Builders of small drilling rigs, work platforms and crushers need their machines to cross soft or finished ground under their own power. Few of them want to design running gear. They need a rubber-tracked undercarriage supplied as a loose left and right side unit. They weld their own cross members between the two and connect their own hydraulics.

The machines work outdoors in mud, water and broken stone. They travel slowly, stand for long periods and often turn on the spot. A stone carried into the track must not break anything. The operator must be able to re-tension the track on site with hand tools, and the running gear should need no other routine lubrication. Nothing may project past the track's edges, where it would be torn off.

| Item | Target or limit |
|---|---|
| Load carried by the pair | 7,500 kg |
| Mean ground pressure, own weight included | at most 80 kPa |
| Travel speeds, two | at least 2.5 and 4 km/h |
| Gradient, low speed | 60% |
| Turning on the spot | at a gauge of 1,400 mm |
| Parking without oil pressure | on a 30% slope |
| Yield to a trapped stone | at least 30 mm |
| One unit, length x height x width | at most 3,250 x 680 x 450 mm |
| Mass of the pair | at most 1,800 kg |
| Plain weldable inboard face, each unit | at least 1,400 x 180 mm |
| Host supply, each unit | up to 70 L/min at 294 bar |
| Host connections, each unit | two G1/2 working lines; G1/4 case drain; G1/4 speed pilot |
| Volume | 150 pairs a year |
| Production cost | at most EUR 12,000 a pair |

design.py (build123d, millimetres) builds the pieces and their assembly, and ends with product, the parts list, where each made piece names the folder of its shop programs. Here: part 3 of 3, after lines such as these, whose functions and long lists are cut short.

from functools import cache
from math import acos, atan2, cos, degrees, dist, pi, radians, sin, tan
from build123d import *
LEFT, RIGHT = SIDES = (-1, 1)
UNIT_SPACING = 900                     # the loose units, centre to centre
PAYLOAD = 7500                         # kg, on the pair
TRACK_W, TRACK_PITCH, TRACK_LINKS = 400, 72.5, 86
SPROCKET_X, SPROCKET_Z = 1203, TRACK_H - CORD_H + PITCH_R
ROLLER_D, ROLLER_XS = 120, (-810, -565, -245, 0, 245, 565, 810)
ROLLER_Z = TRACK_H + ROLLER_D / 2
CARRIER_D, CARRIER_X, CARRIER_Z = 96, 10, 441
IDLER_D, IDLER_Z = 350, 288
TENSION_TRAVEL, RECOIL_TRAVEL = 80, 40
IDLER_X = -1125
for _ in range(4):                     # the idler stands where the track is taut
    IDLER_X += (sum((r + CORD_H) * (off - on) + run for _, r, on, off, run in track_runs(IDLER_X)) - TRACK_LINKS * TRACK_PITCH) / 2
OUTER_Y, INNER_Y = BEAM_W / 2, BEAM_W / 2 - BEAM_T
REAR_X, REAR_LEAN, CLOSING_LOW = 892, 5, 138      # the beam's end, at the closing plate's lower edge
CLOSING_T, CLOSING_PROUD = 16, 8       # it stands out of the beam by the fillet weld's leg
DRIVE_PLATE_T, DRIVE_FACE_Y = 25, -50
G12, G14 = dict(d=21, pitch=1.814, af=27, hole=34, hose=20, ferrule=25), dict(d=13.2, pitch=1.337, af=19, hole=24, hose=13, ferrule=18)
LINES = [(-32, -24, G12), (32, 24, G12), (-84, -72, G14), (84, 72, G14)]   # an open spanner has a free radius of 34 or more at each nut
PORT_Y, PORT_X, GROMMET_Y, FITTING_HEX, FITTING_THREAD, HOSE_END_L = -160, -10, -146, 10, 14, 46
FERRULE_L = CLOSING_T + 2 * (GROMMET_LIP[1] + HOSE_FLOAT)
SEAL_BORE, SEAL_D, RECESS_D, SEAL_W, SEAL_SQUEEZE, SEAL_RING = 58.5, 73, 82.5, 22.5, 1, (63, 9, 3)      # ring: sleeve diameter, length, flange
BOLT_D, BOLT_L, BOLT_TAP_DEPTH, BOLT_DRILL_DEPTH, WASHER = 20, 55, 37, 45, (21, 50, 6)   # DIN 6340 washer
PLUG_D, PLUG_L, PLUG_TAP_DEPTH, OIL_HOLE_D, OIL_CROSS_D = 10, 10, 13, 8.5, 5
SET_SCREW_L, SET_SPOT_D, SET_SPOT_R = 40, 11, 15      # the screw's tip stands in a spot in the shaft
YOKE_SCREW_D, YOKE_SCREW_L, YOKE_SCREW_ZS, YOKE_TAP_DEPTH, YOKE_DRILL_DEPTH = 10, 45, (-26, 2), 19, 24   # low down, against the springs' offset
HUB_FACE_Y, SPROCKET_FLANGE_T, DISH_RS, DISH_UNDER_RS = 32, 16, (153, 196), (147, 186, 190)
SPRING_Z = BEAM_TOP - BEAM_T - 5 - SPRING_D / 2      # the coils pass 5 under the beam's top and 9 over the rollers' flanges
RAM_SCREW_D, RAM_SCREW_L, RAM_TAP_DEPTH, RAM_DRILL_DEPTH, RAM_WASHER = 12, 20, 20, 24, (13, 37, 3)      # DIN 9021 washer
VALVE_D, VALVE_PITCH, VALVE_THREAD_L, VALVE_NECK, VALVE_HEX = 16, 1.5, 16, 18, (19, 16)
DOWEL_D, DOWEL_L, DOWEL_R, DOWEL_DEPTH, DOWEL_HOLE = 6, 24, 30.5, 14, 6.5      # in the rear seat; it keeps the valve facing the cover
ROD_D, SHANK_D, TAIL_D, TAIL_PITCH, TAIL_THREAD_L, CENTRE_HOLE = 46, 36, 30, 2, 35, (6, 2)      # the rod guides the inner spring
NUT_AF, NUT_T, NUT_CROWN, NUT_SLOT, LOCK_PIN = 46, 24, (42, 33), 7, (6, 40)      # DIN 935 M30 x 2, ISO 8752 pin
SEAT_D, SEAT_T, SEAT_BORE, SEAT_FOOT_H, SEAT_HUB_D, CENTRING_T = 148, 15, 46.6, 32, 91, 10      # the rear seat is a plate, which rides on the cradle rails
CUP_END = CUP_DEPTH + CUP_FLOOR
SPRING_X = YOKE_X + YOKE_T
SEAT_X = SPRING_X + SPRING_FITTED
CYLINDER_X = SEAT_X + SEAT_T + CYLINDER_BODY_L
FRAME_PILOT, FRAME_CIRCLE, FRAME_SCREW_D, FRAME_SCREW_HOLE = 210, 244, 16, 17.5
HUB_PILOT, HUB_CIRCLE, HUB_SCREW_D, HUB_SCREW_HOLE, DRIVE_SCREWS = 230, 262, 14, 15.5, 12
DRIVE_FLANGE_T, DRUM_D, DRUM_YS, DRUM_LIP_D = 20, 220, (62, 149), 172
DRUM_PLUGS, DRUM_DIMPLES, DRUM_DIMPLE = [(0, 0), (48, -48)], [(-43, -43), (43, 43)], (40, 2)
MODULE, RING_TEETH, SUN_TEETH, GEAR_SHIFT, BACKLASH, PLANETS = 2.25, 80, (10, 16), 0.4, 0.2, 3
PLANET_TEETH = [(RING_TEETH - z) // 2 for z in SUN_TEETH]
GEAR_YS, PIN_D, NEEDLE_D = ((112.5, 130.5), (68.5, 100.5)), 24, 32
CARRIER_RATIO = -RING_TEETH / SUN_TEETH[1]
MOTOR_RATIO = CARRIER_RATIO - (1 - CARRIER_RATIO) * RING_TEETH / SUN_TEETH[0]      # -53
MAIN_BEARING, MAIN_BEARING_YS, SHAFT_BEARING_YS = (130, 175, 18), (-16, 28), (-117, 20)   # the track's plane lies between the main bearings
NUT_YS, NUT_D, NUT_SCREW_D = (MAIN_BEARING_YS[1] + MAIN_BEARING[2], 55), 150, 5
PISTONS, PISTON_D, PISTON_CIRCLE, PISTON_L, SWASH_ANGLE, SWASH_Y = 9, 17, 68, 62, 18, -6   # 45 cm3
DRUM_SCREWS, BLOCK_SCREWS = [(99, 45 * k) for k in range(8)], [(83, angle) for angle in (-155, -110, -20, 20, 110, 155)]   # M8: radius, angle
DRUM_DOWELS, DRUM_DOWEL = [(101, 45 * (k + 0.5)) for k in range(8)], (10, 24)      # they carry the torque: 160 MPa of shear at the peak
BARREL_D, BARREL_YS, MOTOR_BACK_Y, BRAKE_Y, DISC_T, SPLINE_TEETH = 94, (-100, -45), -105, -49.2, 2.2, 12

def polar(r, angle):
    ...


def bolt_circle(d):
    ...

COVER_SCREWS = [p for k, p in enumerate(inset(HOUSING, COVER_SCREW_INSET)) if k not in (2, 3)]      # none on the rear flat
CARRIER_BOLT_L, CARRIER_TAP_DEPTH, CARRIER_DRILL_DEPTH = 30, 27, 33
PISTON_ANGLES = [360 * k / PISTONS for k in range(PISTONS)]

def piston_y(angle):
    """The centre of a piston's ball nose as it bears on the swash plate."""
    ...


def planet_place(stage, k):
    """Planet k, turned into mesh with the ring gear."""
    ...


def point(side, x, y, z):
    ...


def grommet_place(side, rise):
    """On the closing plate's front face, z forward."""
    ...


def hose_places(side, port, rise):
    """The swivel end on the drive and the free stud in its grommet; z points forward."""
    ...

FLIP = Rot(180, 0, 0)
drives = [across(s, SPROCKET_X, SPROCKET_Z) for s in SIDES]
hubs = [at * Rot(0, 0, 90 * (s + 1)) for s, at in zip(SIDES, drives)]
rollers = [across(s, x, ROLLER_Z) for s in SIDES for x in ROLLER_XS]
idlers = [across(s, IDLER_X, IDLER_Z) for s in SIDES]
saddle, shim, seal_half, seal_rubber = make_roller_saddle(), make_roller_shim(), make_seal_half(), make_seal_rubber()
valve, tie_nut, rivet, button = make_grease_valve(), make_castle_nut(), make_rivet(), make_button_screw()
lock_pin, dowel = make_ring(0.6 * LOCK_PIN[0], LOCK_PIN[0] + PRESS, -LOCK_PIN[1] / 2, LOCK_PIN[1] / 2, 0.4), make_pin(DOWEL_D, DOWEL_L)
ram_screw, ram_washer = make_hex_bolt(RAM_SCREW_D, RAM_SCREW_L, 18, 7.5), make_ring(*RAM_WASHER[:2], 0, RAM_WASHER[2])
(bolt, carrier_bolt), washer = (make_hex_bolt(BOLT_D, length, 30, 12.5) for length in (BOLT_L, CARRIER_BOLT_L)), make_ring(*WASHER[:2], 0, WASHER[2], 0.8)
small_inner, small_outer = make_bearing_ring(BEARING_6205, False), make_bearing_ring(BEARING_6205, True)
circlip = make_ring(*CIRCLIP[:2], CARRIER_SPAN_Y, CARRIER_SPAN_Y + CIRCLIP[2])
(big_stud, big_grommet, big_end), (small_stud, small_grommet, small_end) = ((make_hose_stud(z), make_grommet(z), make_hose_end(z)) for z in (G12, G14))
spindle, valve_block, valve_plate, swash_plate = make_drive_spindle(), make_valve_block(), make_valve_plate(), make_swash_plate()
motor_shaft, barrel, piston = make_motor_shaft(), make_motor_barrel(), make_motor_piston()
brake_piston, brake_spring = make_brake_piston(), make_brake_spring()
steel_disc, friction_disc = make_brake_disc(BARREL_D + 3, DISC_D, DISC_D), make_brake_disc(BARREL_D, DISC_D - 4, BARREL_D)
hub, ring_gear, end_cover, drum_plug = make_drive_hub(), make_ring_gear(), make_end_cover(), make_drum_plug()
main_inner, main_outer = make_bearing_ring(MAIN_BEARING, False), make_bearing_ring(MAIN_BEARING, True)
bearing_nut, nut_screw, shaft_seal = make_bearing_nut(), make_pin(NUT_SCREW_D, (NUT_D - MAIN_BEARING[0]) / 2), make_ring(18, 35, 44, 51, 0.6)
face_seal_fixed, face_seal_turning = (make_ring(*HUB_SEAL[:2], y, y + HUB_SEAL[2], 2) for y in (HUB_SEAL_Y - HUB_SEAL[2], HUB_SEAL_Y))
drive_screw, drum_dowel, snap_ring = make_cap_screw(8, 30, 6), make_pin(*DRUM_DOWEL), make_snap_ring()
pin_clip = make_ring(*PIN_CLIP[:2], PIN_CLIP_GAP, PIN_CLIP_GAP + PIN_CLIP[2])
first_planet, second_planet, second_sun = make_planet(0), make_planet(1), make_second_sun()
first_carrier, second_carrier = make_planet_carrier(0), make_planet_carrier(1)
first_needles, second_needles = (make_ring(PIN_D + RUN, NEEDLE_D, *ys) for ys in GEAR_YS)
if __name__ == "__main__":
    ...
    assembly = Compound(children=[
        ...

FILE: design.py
        *[at * Pos(*polar(*p), MOTOR_BACK_Y - 13) * FLIP * drive_screw for at in drives for p in BLOCK_SCREWS],  # Valve block screw
        *[at * ring_gear for at in drives],  # Ring gear drum
        *[at * end_cover for at in hubs],  # Drum end cover
        *[at * snap_ring for at in hubs],  # Drum snap ring
        *[at * Pos(*p, DRUM_YS[1] - 4) * drum_plug for at in hubs for p in DRUM_PLUGS],  # Drum plug
        *[at * first_carrier for at in drives],  # First planet carrier
        *[at * second_carrier for at in drives],  # Second planet carrier
        *[at * second_sun for at in drives],  # Second sun
        *[at * planet_place(0, k) * first_planet for at in drives for k in range(PLANETS)],  # First planet
        *[at * planet_place(1, k) * second_planet for at in drives for k in range(PLANETS)],  # Second planet
        *[at * planet_place(0, k) * first_needles for at in drives for k in range(PLANETS)],  # First needle cage
        *[at * planet_place(1, k) * second_needles for at in drives for k in range(PLANETS)],  # Second needle cage
        *[at * planet_place(0, k) * Pos(0, 0, GEAR_YS[0][1]) * pin_clip for at in drives for k in range(PLANETS)],  # First planet circlip
        *[at * planet_place(1, k) * Pos(0, 0, GEAR_YS[1][1]) * pin_clip for at in drives for k in range(PLANETS)],  # Second planet circlip
        *[grommet_place(s, rise) * big_grommet for s in SIDES for _, rise, _ in LINES[:2]],  # Working grommet
        *[grommet_place(s, rise) * small_grommet for s in SIDES for _, rise, _ in LINES[2:]],  # Small grommet
        *[hose_places(s, port, rise)[0] * big_end for s in SIDES for port, rise, _ in LINES[:2]],  # Working hose end
        *[hose_places(s, port, rise)[0] * small_end for s in SIDES for port, rise, _ in LINES[2:]],  # Small hose end
        *[hose_places(s, port, rise)[1] * big_stud for s in SIDES for port, rise, _ in LINES[:2]],  # Working hose stud
        *[hose_places(s, port, rise)[1] * small_stud for s in SIDES for port, rise, _ in LINES[2:]],  # Small hose stud
    ])

    # ============================================================ product
    YELLOW, ZINC, OILED = "#e9c412 paint", "zinc steel", "steel"
    S355, S235, C45, CRMO = "structural steel S355", "mild steel S235", "steel C45", "alloy steel 42CrMo4"
    DRIVE = "hydraulic travel drive 7840 N m: two-speed axial piston motor 45 cm3 294 bar, planetary gearbox 53:1, disc brake of at least 148 N m"
    FACE_SEAL = f"floating face seal, type DF, {SEAL_BORE} x {RECESS_D} x {SEAL_W}"

    def made(name, material, finish=YELLOW):
        return {name: {"folder": name.lower().replace(" ", "_"), "material": material, "finish": finish}}

    def thread(male, d, pitch, start, end):
        return {"male": male, "d": d, "pitch": pitch, "from": list(start), "to": list(end)}

    def steel(what, shape, finish=OILED, **more):
        return {"bought": what, "material": "steel", "finish": finish, "grams": round(shape.volume * 7.85e-3), **more}

    def rubber(what, shape):
        return {"bought": what, "material": "rubber NBR", "finish": "black rubber", "grams": round(shape.volume * 1.2e-3)}

    def tapped(d, circle, start, end):
        return [thread(False, d, 2, (*p, start), (*p, end)) for p in bolt_circle(circle)]

    # All 42CrMo4 is quenched and tempered to 900-1100 MPa before it is machined: bar as +QT, castings as G42CrMo4+QT, forgings from the forge.
    # The beams are of the cold-forming grade S355MC
    pieces = {
        **made("Left outer beam", S355), **made("Left inner beam", S355), **made("Right outer beam", S355), **made("Right inner beam", S355),
        **made("Nose plate", S355), **made("Cheek liner", S355), **made("Fork plate", S355), **made("Drive gusset", S355), **made("Cradle rail", S355), **made("Roller saddle", S355),
        **made("Guide rail", S355), **made("Bulkhead", S355), **made("Stiffener", S355), **made("Trough", S355),
        **made("Carrier bracket", S355), **made("Closing plate", S355), **made("Drive plate", S355), **made("Housing band", S355),
        **made("Housing rim", S355), **made("Motor cover", S235), **made("Oval cover", S235), **made("Data plate", "aluminium 5052-H32", "aluminium"),
        **made("Roller shell", CRMO), **made("Roller shaft", CRMO, OILED), **made("Roller collar", C45), **made("Bush", "phosphor bronze", "bronze"),
        **made("Roller shim", "steel DC01"), **made("Carrier shell", C45), **made("Carrier shaft", CRMO), **made("Carrier cap", C45),
        **made("Idler wheel", CRMO), **made("Idler shaft", CRMO, OILED), **made("Idler collar", C45), **made("Slide block", C45), **made("Yoke", S355),
        **made("Ram", CRMO, "chrome"), **made("Grease cylinder", CRMO, "black paint"), **made("Front spring seat", S355),
        **made("Rear spring seat", S355, "black paint"), **made("Spring centring ring", S355, "black paint"),
        **made("Recoil spring", "spring steel", "black paint"), **made("Inner recoil spring", "spring steel", "black paint"), **made("Sprocket", CRMO),
        "Track": {"bought": "rubber track 400 x 72.5 x 86, steel cords and forged cores", "material": "rubber NR", "finish": "#2b2b2f rubber", "grams": 280000},
        "Oval cover screw with thread lock": {"bought": "ISO7380 M8x12", "finish": ZINC},
        "Motor cover screw with thread lock": {"bought": "ISO7380 M8x12", "finish": ZINC},
        "Rivet": {"bought": "RIVET 4x11", "finish": ZINC},
        "Roller bolt with thread lock": {"bought": f"ISO4017 M20x{BOLT_L}", "finish": YELLOW},
        "Carrier bolt with thread lock": {"bought": f"ISO4017 M20x{CARRIER_BOLT_L}", "finish": YELLOW},
        "Roller washer": steel("DIN 6340 heavy washer M20", washer, YELLOW),
        "Oil plug with sealant": {"bought": f"ISO4026 M10x{PLUG_L}", "finish": YELLOW},
        "Set screw with thread lock": {"bought": f"ISO4026 M10x{SET_SCREW_L}", "finish": ZINC},
        "Yoke screw with thread lock": {"bought": f"ISO4762 M{YOKE_SCREW_D}x{YOKE_SCREW_L}", "finish": ZINC},
        "Sprocket screw with thread lock": {"bought": "ISO4762 M14x35", "finish": YELLOW},
        "Drive screw with thread lock": {"bought": "ISO4762 M16x40", "finish": ZINC},
        "Ram screw with thread lock": {"bought": f"ISO4017 M{RAM_SCREW_D}x{RAM_SCREW_L}", "finish": ZINC},
        "Ram washer": steel("DIN 9021 wide washer M12", ram_washer, ZINC),
        "Seat dowel": {"bought": f"ISO2338 {DOWEL_D}x{DOWEL_L}"},
        "Face seal turning half": steel(FACE_SEAL, seal_half, "blackened steel"),
        "Face seal fixed half": steel(FACE_SEAL, seal_half, "blackened steel"),
        "Face seal turning rubber": rubber(FACE_SEAL, seal_rubber),
        "Face seal fixed rubber": rubber(FACE_SEAL, seal_rubber),
        "Carrier bearing inner ring": {"bought": "BEARING 6205"},
        "Carrier bearing outer ring": {"bought": "BEARING 6205"},
        "Carrier lip seal": {"bought": "radial shaft seal with dust lip, DIN 3760 AS 35 x 52 x 7", "material": "rubber NBR", "finish": "black rubber", "grams": 16},
        "Circlip": steel("DIN 471 circlip 25 x 1.2", circlip, "blackened steel", flexible=True, material="spring steel"),
        "Ram wiper": {"bought": "polyurethane rod wiper 55 x 63 x 5", "material": "TPU", "finish": "blue plastic", "grams": 4},
        "Ram seal": {"bought": "polyurethane rod U-seal 55 x 65 x 7, 500 bar", "material": "TPU", "finish": "blue plastic", "grams": 6},
        "Wear ring": {"bought": "guide strip ring 55 x 58 x 9.5", "material": "PTFE", "finish": "brown plastic", "grams": 5, "flexible": True},
        "Tie nut with thread lock": steel("DIN 935 castle nut M30 x 2, class 10", tie_nut, ZINC, threads=[thread(False, TAIL_D, TAIL_PITCH, (0, 0, 0), (0, 0, NUT_CROWN[1]))]),
        "Tie nut pin": steel("ISO 8752 spring pin 6 x 40", lock_pin, "blackened steel", material="spring steel"),
        "Grease valve": steel("track adjuster grease valve M16 x 1.5", valve, ZINC, threads=[thread(True, VALVE_D, VALVE_PITCH, (0, 0, 0), (0, 0, -VALVE_THREAD_L))]),
    }
    for name, bsp, size, stud, grommet, end in (("Working", "G1/2", G12, big_stud, big_grommet, big_end), ("Small", "G1/4", G14, small_stud, small_grommet, small_end)):
        on_axis = lambda male, z0, z1: [thread(male, size["d"], size["pitch"], (0, 0, z0), (0, 0, z1))]
        pieces[f"{name} hose stud"] = steel(f"male hose end {bsp}, 60 degree cone, crimped", stud, ZINC, hosted=True, threads=on_axis(True, FITTING_HEX + FITTING_THREAD, FITTING_HEX))
        pieces[f"{name} grommet"] = rubber(f"split grommet {size['ferrule']} x {size['hole']} x {CLOSING_T}", grommet)
        pieces[f"{name} hose end"] = steel(f"swivel hose end {bsp}, crimped", end, ZINC, threads=on_axis(False, 2 - FITTING_THREAD, 0))

    # the travel drive's parts: shape, copies in one drive, finish
    drive_fixed = {"Drive spindle": (spindle, 1, YELLOW), "Drive valve block": (valve_block, 1, "dark grey paint"), "Motor valve plate": (valve_plate, 1, "bronze"),
                   "Motor swash plate": (swash_plate, 1, OILED), "Motor bearing outer ring": (small_outer, 2, OILED), "Motor shaft seal": (shaft_seal, 1, "black rubber"),
                   "Brake steel disc": (steel_disc, 5, OILED), "Brake piston": (brake_piston, 1, OILED), "Brake disc spring": (brake_spring, 1, "blackened steel"),
                   "Hub bearing inner ring": (main_inner, 2, OILED), "Hub bearing nut": (bearing_nut, 1, "blackened steel"), "Hub nut set screw": (nut_screw, 1, "blackened steel"),
                   "Valve block screw": (drive_screw, len(BLOCK_SCREWS), "blackened steel"), "Second planet circlip": (pin_clip, PLANETS, "blackened steel"),
                   "Hub seal fixed half": (face_seal_fixed, 1, "blackened steel"), "Second planet carrier": (second_carrier, 1, "blackened steel")}
    drive_drum = {"Drive hub": (hub, 1, YELLOW), "Ring gear drum": (ring_gear, 1, YELLOW), "Drum end cover": (end_cover, 1, YELLOW), "Drum plug": (drum_plug, len(DRUM_PLUGS), YELLOW),
                  "Drum snap ring": (snap_ring, 1, YELLOW), "Drum dowel": (drum_dowel, len(DRUM_DOWELS), OILED),
                  "Drum screw": (drive_screw, len(DRUM_SCREWS), "blackened steel"), "Hub bearing outer ring": (main_outer, 2, OILED), "Hub seal turning half": (face_seal_turning, 1, "blackened steel")}
    drive_rotor = {"Motor shaft": (motor_shaft, 1, OILED), "Motor barrel": (barrel, 1, "bronze"), "Motor bearing inner ring": (small_inner, 2, OILED),
                   "Brake friction disc": (friction_disc, 4, "bronze")}
    drive_carrier = {"First planet carrier": (first_carrier, 1, "blackened steel"), "Second sun": (second_sun, 1, OILED), "First planet circlip": (pin_clip, PLANETS, "blackened steel")}
    drive_parts = {**drive_fixed, **drive_drum, **drive_rotor, **drive_carrier, "Motor piston": (piston, PISTONS, OILED),
                   "First planet": (first_planet, PLANETS, OILED), "Second planet": (second_planet, PLANETS, OILED),
                   "First needle cage": (first_needles, PLANETS, "brass"), "Second needle cage": (second_needles, PLANETS, "brass")}
    pieces.update({name: steel(DRIVE, shape, finish) for name, (shape, _, finish) in drive_parts.items()})
    pieces["Drive spindle"]["threads"] = tapped(FRAME_SCREW_D, FRAME_CIRCLE, DRIVE_FACE_Y, DRIVE_FACE_Y + DRIVE_FLANGE_T)
    pieces["Drive spindle"]["threads"] += [thread(False, 8, 1.25, (*polar(*p), MOTOR_BACK_Y), (*polar(*p), MOTOR_BACK_Y + 20)) for p in BLOCK_SCREWS]
    pieces["Drive spindle"]["threads"] += [thread(True, MAIN_BEARING[0], 2, (0, 0, NUT_YS[0]), (0, 0, NUT_YS[1]))]
    pieces["Hub bearing nut"]["threads"] = [thread(False, MAIN_BEARING[0], 2, (0, 0, NUT_YS[0]), (0, 0, NUT_YS[1])),
                                            thread(False, NUT_SCREW_D, 0.8, *[(d / 2, 0, sum(NUT_YS) / 2) for d in (NUT_D, MAIN_BEARING[0])])]
    pieces["Hub nut set screw"]["threads"] = [thread(True, NUT_SCREW_D, 0.8, (0, 0, 0), (0, 0, (NUT_D - MAIN_BEARING[0]) / 2))]
    pieces["Ring gear drum"]["threads"] = [thread(False, 8, 1.25, (*polar(*p), DRUM_YS[0]), (*polar(*p), DRUM_YS[0] + 20)) for p in DRUM_SCREWS]
    pieces["Drum screw"]["threads"] = pieces["Valve block screw"]["threads"] = [thread(True, 8, 1.25, (0, 0, 0), (0, 0, -30))]
    pieces["Drum end cover"]["threads"] = [thread(False, 16, 1.5, (*p, DRUM_YS[1] - 4), (*p, DRUM_YS[1] - 15)) for p in DRUM_PLUGS]
    pieces["Drum plug"]["threads"] = [thread(True, 16, 1.5, (0, 0, 0), (0, 0, -10))]
    pieces["Drive hub"]["threads"] = tapped(HUB_SCREW_D, HUB_CIRCLE, HUB_FACE_Y, HUB_FACE_Y - DRIVE_FLANGE_T)
    pieces["Drive valve block"]["threads"] = [thread(True, size["d"], size["pitch"], (PORT_X - FITTING_HEX, rise, PORT_Y), (PORT_X - FITTING_HEX - FITTING_THREAD, rise, PORT_Y))
                                              for rise, _, size in LINES]

    def nth(k, name, count=1):
        """The copies of a piece in unit, wheel or drive number k."""
        return [f"{name}-{k * count + j + 1}" for j in range(count)]

    def parts(k, table):
        return [copy for name, (_, count, _) in table.items() for copy in nth(k, name, count)]

    def put(copies, way=None, travel=0):
        return {"put": copies, "from": list(way), "travel": travel} if way else {"put": copies}

    def from_both_sides(copies, side, travel):
        return [put(copies[j::2], (0, side * way, 0), travel) for j, way in enumerate((1, -1))]

    def seal_side(w, which):
        """The turning or the fixed rings of a wheel's two face seals."""
        return nth(w, f"Face seal {which} half", 2) + nth(w, f"Face seal {which} rubber", 2)

    def wheel_steps(w, side, wheel, shaft, collars):
        """Bushes, shaft, seals and collars of a roller or an idler. It is pumped empty, filled with SAE 30 oil and plugged for life."""
        return [put([wheel]), *from_both_sides(nth(w, "Bush", 2), side, 70), put([shaft], (0, side, 0), 180),
                *from_both_sides(seal_side(w, "turning") + seal_side(w, "fixed"), side, 70),
                *from_both_sides(collars, side, 70), put(nth(w, "Oil plug with sealant"), (0, side, 0), 70)]

    def wheel_joins(w, wheel, shaft, collars):
        return [[a, b, "press"] for j in (0, 1) for a, b in ((nth(w, "Bush", 2)[j], wheel), (nth(w, "Face seal turning rubber", 2)[j], wheel),
                                                             (collars[j], shaft), (nth(w, "Face seal fixed rubber", 2)[j], collars[j]))]

    UP, DOWN, FRONT, REAR = (0, 0, 1), (0, 0, -1), (-1, 0, 0), (1, 0, 0)
    # the two frames are one body, though they stand loose until the host's cross members join them
    bodies, joins, joints, couples, followers, stops, springs, order, drive_list, hoses = {"frames": []}, [], [], [], [], [], [], [], [], []

    for i, (side, hand) in enumerate(zip(SIDES, ("left", "right"))):
        one = lambda name: f"{name}-{i + 1}"
        beams, outboard, inboard = [f"{hand.capitalize()} {half} beam-1" for half in ("inner", "outer")], (0, side, 0), (0, -side, 0)
        w_idler, w_carrier = len(rollers) + i, len(rollers) + len(idlers) + i

        def hinge(name, copies, x, z, on="frames", y=0):
            bodies[f"{hand} {name}"] = copies
            joints.append({"name": f"{hand} {name}", "type": "hinge", "on": on, "moves": f"{hand} {name}", "at": point(side, x, y, z), "axis": (0, -1, 0)})

        def on_track(name, wheel):
            couples.append({"follows": f"{hand} {name}", "drive": f"{hand} sprocket", "between": [wheel, one("Sprocket")], "belt": one("Track")})

        def geared(name, ratio, follower, driver):
            couples.append({"follows": f"{hand} {name}", "drive": f"{hand} sprocket", "ratio": ratio, "between": [follower, driver], "unit": True})

        # frame: liner, saddles and rails are MAG-welded into each open half, and the fork plate on its outside, on a jig that has pins in the roller holes. The halves are then bolted to seven
        # setting bars, which hold the width, and closed with a butt weld along the top. It is bored and painted before anything else goes on
        bodies["frames"] += beams
        liners, fork_plates, rails = nth(i, "Cheek liner", 2), nth(i, "Fork plate", 2), list(zip(nth(i, "Guide rail", 2), nth(i, "Cradle rail", 2)))
        joins += [[*beams, "weld"]] + [[c, beam, "weld"] for c, beam in zip(liners + fork_plates, 2 * beams)]
        joins += [[c, beam, "weld"] for c in [one(n) for n in ("Stiffener", "Bulkhead", "Trough", "Nose plate", "Closing plate")] for beam in beams]
        saddles = [nth(2 * i + k, "Roller saddle", len(ROLLER_XS)) for k in (0, 1)]
        joins += [[c, liners[k], "weld"] for k in (0, 1) for c in (*rails[k], *saddles[k])]
        joins += [[one("Drive gusset"), c, "weld"] for c in (beams[0], one("Stiffener"), one("Closing plate"))]
        joins += [[one(a), one(b), "weld"] for a, b in (("Carrier bracket", "Trough"), ("Drive plate", "Closing plate"), ("Housing band", "Drive plate"),
                                                       ("Housing band", "Closing plate"), ("Housing rim", "Housing band"), ("Housing rim", "Closing plate"))]
        for k in (0, 1):
            inside, outside = ((0, way * side * (1 - 2 * k), 0) for way in (1, -1))
            order.append({"group": f"{hand} half {k + 1}", "steps": [put([beams[k]]), put([liners[k]], inside, 110), put(saddles[k], inside, 110), put(list(rails[k]), inside, 110),
                                                                     put([fork_plates[k]], outside, 40)]})
        order += [put([f"@{hand} half 1"], UP, 300), put([one("Trough"), one("Bulkhead"), one("Stiffener")], outboard, 110), put([one("Drive gusset")], outboard, 110),
                  put([f"@{hand} half 2"], outboard, 110), put([one("Carrier bracket"), one("Nose plate")], UP, 80),
                  put([one("Closing plate")], REAR, 40), put([one("Drive plate")], REAR, 40), put([one("Housing band")], inboard, 130), put([one("Housing rim")], inboard, 40),
                  put([one("Data plate")], outboard, 20), put(nth(i, "Rivet", 2), outboard, 20)]

        # tensioner; the springs are listed with the yoke, though their rear ends stay with the cylinder
        rings = [one(n) for n in ("Wear ring", "Ram seal", "Ram wiper")]
        bodies[f"{hand} cylinder"] = rings + [one(n) for n in ("Grease cylinder", "Grease valve", "Seat dowel", "Rear spring seat", "Spring centring ring", "Tie nut with thread lock", "Tie nut pin")]
        bodies[f"{hand} yoke"] = ([one(n) for n in ("Yoke", "Front spring seat", "Recoil spring", "Inner recoil spring", "Idler shaft")] + nth(i, "Idler collar", 2) + nth(i, "Slide block", 2) + nth(i, "Set screw with thread lock", 2)
                                  + nth(i, "Yoke screw with thread lock", 4) + seal_side(w_idler, "fixed") + nth(w_idler, "Oil plug with sealant"))
        joins += [[one("Front spring seat"), one("Yoke"), "weld"], *[[one(n), one("Grease cylinder"), "press"] for n in ("Tie nut pin", "Seat dowel")]]
        joints += [{"name": f"{hand} tension", "type": "slide", "on": "frames", "moves": f"{hand} cylinder", "at": point(side, CYLINDER_X, 0, SPRING_Z), "axis": FRONT,
                    "range": [-TENSION_TRAVEL, 0], "holds_by": "load"},      # grease behind the check valve holds it, against the taut track
                   {"name": f"{hand} recoil", "type": "slide", "on": f"{hand} cylinder", "moves": f"{hand} yoke", "at": point(side, SPRING_X, 0, SPRING_Z), "axis": REAR,
                    "range": [0, RECOIL_TRAVEL], "holds_by": "load"}]      # a stone in the track pushes the idler back against the springs
        stops += [{"joint": f"{hand} recoil", "at": 0, "between": [one("Tie nut with thread lock"), one("Front spring seat")]},
                  {"joint": f"{hand} recoil", "at": RECOIL_TRAVEL, "between": [one("Grease cylinder"), one("Front spring seat")]},
                  {"joint": f"{hand} tension", "at": -TENSION_TRAVEL, "between": [one("Ram"), one("Grease cylinder")]},
                  {"joint": f"{hand} tension", "at": 0, "between": [one("Idler wheel"), one("Track")]}]      # a new track; a stretched one lets it go 40 further
        springs += [{"copy": one(name), "from": [f"{hand} cylinder", point(side, rear, 0, SPRING_Z)], "to": [f"{hand} yoke", point(side, front, 0, SPRING_Z)]}
                    for name, front, rear in (("Recoil spring", SPRING_X, SEAT_X), ("Inner recoil spring", SPRING_X + CUP_END, SEAT_X - CENTRING_T))]
        # a press squeezes the springs to the stop, so that the tail stands out of the cup while the nut is tightened and pinned
        pressed = {one(n): [RECOIL_TRAVEL, 0, 0] for n in ("Yoke", "Front spring seat")}
        order += [{"group": f"{hand} yoke", "steps": [put([one("Yoke")]), put([one("Front spring seat")], FRONT, 100)]},
                  {"group": f"{hand} spring pack", "steps": [
                      put([one("Grease cylinder")]), {"put": rings, "in_place": "opened"},      # the rings are folded into their grooves
                      *[put([one(n)], FRONT, 500) for n in ("Seat dowel", "Rear spring seat", "Spring centring ring", "Inner recoil spring", "Recoil spring")],
                      put([f"@{hand} yoke"], FRONT, 120), put([one("Tie nut with thread lock")], FRONT, 80), {**put([one("Tie nut pin")], outboard, 50), "aside": pressed},
                      put([one("Ram")], REAR, 120), put([one("Grease valve")], outboard, 30)]}]

        # idler; it slides in along the rails as one unit with the spring pack
        hinge("idler", [one("Idler wheel")] + nth(w_idler, "Bush", 2) + seal_side(w_idler, "turning"), IDLER_X, IDLER_Z, f"{hand} yoke")
        on_track("idler", one("Idler wheel"))
        joins += wheel_joins(w_idler, one("Idler wheel"), one("Idler shaft"), nth(i, "Idler collar", 2))
        order += [{"group": f"{hand} idler unit", "steps": [*wheel_steps(w_idler, side, one("Idler wheel"), one("Idler shaft"), nth(i, "Idler collar", 2)),
                                                            *from_both_sides(nth(i, "Slide block", 2), side, 40), put(nth(i, "Set screw with thread lock", 2), FRONT, 60),
                                                            put([f"@{hand} spring pack"], REAR, 40), put(nth(i, "Yoke screw with thread lock", 4), REAR, 60)]},
                  put([f"@{hand} idler unit"], FRONT, 1200), put([one("Ram washer")], REAR, 20), put([one("Ram screw with thread lock")], REAR, 30)]

        # bottom rollers: the saddles sit on the collars; class 10.9 bolts at 480 N m clamp wall, liner and shim to the collar, on seats free of paint
        for k, x in enumerate(ROLLER_XS):
            w = i * len(ROLLER_XS) + k
            wheel, shaft, collars = f"Roller shell-{w + 1}", f"Roller shaft-{w + 1}", nth(w, "Roller collar", 2)
            hinge(f"roller {k + 1}", [wheel] + nth(w, "Bush", 2) + seal_side(w, "turning"), x, ROLLER_Z)
            on_track(f"roller {k + 1}", wheel)
            joins += wheel_joins(w, wheel, shaft, collars)
            order += [{"group": f"{hand} roller {k + 1}", "steps": wheel_steps(w, side, wheel, shaft, collars)}, put([f"@{hand} roller {k + 1}"], DOWN, 120), put(nth(w, "Roller shim", 2), DOWN, 90),
                      *from_both_sides(nth(w, "Roller washer", 2), side, 20), *from_both_sides(nth(w, "Roller bolt with thread lock", 2), side, 60)]

        # carrier roller
        inner_rings, outer_rings = nth(i, "Carrier bearing inner ring", 2), nth(i, "Carrier bearing outer ring", 2)
        hinge("carrier roller", [one(n) for n in ("Carrier shell", "Carrier cap", "Carrier lip seal")] + outer_rings + nth(w_carrier, "Oil plug with sealant"), CARRIER_X, CARRIER_Z)
        on_track("carrier roller", one("Carrier shell"))
        joins += [[c, one("Carrier shell"), "press"] for c in outer_rings + [one("Carrier cap"), one("Carrier lip seal")]]
        order += [{"group": f"{hand} carrier roller", "steps": [
                      put([one("Carrier shell")]), *from_both_sides(inner_rings + outer_rings, side, 60), put([one("Carrier lip seal")], inboard, 20), put([one("Carrier shaft")], inboard, 130),
                      {"put": [one("Circlip")], "in_place": "opened"}, put([one("Carrier cap")], outboard, 30), put(nth(w_carrier, "Oil plug with sealant"), outboard, 20)]},
                  put([f"@{hand} carrier roller"], outboard, 220), put(nth(2 * len(rollers) + i, "Roller washer"), inboard, 20), put([one("Carrier bolt with thread lock")], inboard, 50)]

        # travel drive and sprocket
        hinge("sprocket", parts(i, drive_drum) + [one("Sprocket")] + nth(i, "Sprocket screw with thread lock", DRIVE_SCREWS), SPROCKET_X, SPROCKET_Z)
        hinge("motor", parts(i, drive_rotor), SPROCKET_X, SPROCKET_Z)
        hinge("first carrier", parts(i, drive_carrier), SPROCKET_X, SPROCKET_Z, y=GEAR_YS[0][0])
        geared("motor", MOTOR_RATIO, one("Motor shaft"), one("Drum end cover"))
        geared("first carrier", CARRIER_RATIO, one("First planet carrier"), one("Drum end cover"))
        for stage, (name, on, lead) in enumerate((("First", f"{hand} first carrier", 1 - CARRIER_RATIO), ("Second", "frames", 1))):
            for k, (planet, cage) in enumerate(zip(nth(i, f"{name} planet", PLANETS), nth(i, f"{name} needle cage", PLANETS))):
                centre = (drives[i] * planet_place(stage, k)).position
                hinge(f"{name.lower()} planet {k + 1}", [planet, cage], centre.X, centre.Z, on, sum(GEAR_YS[stage]) / 2)
                geared(f"{name.lower()} planet {k + 1}", lead * RING_TEETH / PLANET_TEETH[stage], planet, one("Ring gear drum"))
        for k, (copy, a) in enumerate(zip(nth(i, "Motor piston", PISTONS), PISTON_ANGLES)):
            name = f"{hand} piston {k + 1}"
            bodies[name] = [copy]
            joints.append({"name": name, "type": "slide", "on": f"{hand} motor", "moves": name, "at": tuple((drives[i] * Pos(*polar(PISTON_CIRCLE / 2, a), BARREL_YS[1])).position),
                           "axis": outboard, "range": [piston_y(180) - piston_y(a) - 0.5, piston_y(0) - piston_y(a) + 0.5]})
            followers.append({"joint": name, "between": [copy, one("Motor swash plate")], "toward": 1})
        joins += [[c, one("Motor shaft"), "press"] for c in nth(i, "Motor bearing inner ring", 2)]
        joins += [[c, one("Drive spindle"), "press"] for c in nth(i, "Hub bearing inner ring", 2) + [one("Motor swash plate"), one("Motor shaft seal"), one("Hub seal fixed half")]]
        joins += [[c, one("Drive hub"), "press"] for c in nth(i, "Hub bearing outer ring", 2) + nth(i, "Drum dowel", len(DRUM_DOWELS)) + [one("Hub seal turning half")]]
        # full torque at 167 degrees a second; the top speed is the second one, at 0.6 of the torque
        drive_list.append({"joint": f"{hand} sprocket", "by": [one("Drive spindle"), one("Drive hub")], "rated": 7840, "peak": 10000, "speed": 270, "brake": True})
        order += [put(parts(i, drive_parts), outboard, 160), put(nth(i, "Drive screw with thread lock", DRIVE_SCREWS), inboard, 160),
                  put([one("Sprocket")], outboard, 190), put(nth(i, "Sprocket screw with thread lock", DRIVE_SCREWS), outboard, 140)]

        # hoses, track and covers. A hose is fed through the closing plate, swivel end first, and is fast to the drive alone; its ends are listed apart
        forward = (-cos(radians(REAR_LEAN)), 0, -sin(radians(REAR_LEAN)))
        grommets, studs, ends = (nth(i, f"Working {name}", 2) + nth(i, f"Small {name}", 2) for name in ("grommet", "hose stud", "hose end"))
        joins += [[stud, grommet, "press"] for stud, grommet in zip(studs, grommets)]
        order += [{"put": ends, "path": [tuple(Vector(FRONT) * 20), tuple(Vector(inboard) * 80)]}, put(grommets, forward, 30), put(studs, forward, 50),
                  {"put": [one("Track")], "in_place": "wound"},      # it is endless, and is levered on while the idler is drawn back
                  put([one("Motor cover")], inboard, 30), put(nth(i, "Motor cover screw with thread lock", len(COVER_SCREWS)), inboard, 20),
                  put([one("Oval cover")], outboard, 20), put(nth(i, "Oval cover screw with thread lock", 2), outboard, 20)]
        for port, rise, size in LINES:
            start, end = (Plane(at * Pos(0, 0, z)) for at, z in zip(hose_places(side, port, rise), (HOSE_END_L - 4, 4 - FERRULE_L)))
            hoses.append({"d": size["hose"], "finish": "black rubber", "through": [["frames", tuple(at.origin), tuple(at.z_dir)] for at in (start, end)]})

    product = {
        "name": "Rubber-tracked undercarriage 7.5 t, a pair of crawler side units",
        "yearly": 150,
        "part_of": "tracked drilling rig, platform or crusher",
        "pieces": pieces,
        "bodies": bodies,
        "joins": joins,
        "joints": joints,
        "stops": stops,
        "couples": couples,
        "followers": followers,
        "springs": springs,
        "drives": drive_list,
        "rolls": {"along": FRONT, "wheels": [["left sprocket", "Sprocket-1"], ["right sprocket", "Sprocket-2"]]},      # the sprockets roll on the tracks, not on the floor
        # Supply, from the host, for each side; there are no electric parts.
        #   A and B: 70 L/min at 294 bar, G1/2 studs, DN12 hoses, to the counterbalance valve, the motor and the brake's release
        #   case drain: under 3 bar, G1/4 stud, DN6 hose        second speed pilot: 35 bar, G1/4 stud, DN6 hose
        #   The host's stop button cuts the flow, and the brake's spring closes.
        "cables": hoses,
        "order": order,
        "show": [{"move": {"roll": 1200}, "seconds": 1.8},
                 {"move": {"left recoil": 25, "right recoil": 25}, "seconds": 0.3}, {"move": {"left recoil": 0, "right recoil": 0}, "seconds": 0.3},
                 {"move": {"roll": 0}, "seconds": 1.8}, {"move": {"left sprocket": 360, "right sprocket": -360}, "seconds": 1.4},
                 {"move": {"left tension": -50, "right tension": -50}, "seconds": 0.4}, {"move": {"left tension": 0, "right tension": 0}, "seconds": 0.4}],
        "carries": [{"on": ["Left inner beam-1", "Right inner beam-1"], "newtons": PAYLOAD * 9.81}],      # the host's cross members are welded to the inner walls
        "tools": [{"on": f"{hand} inner beam-1", "at": point(side, 0, -OUTER_Y, IDLER_Z), "payload_kg": PAYLOAD / 2} for side, hand in zip(SIDES, ("Left", "Right"))],
        "spec": {"grams": 1650000,
                 "size": [2910, UNIT_SPACING + TRACK_W, 610], "use": "vehicle, outdoor",
                 "mates": [[f"{name} hose stud-{k + 1}", bsp] for name, bsp in (("Working", "G1/2"), ("Small", "G1/4")) for k in range(4)]},
    }
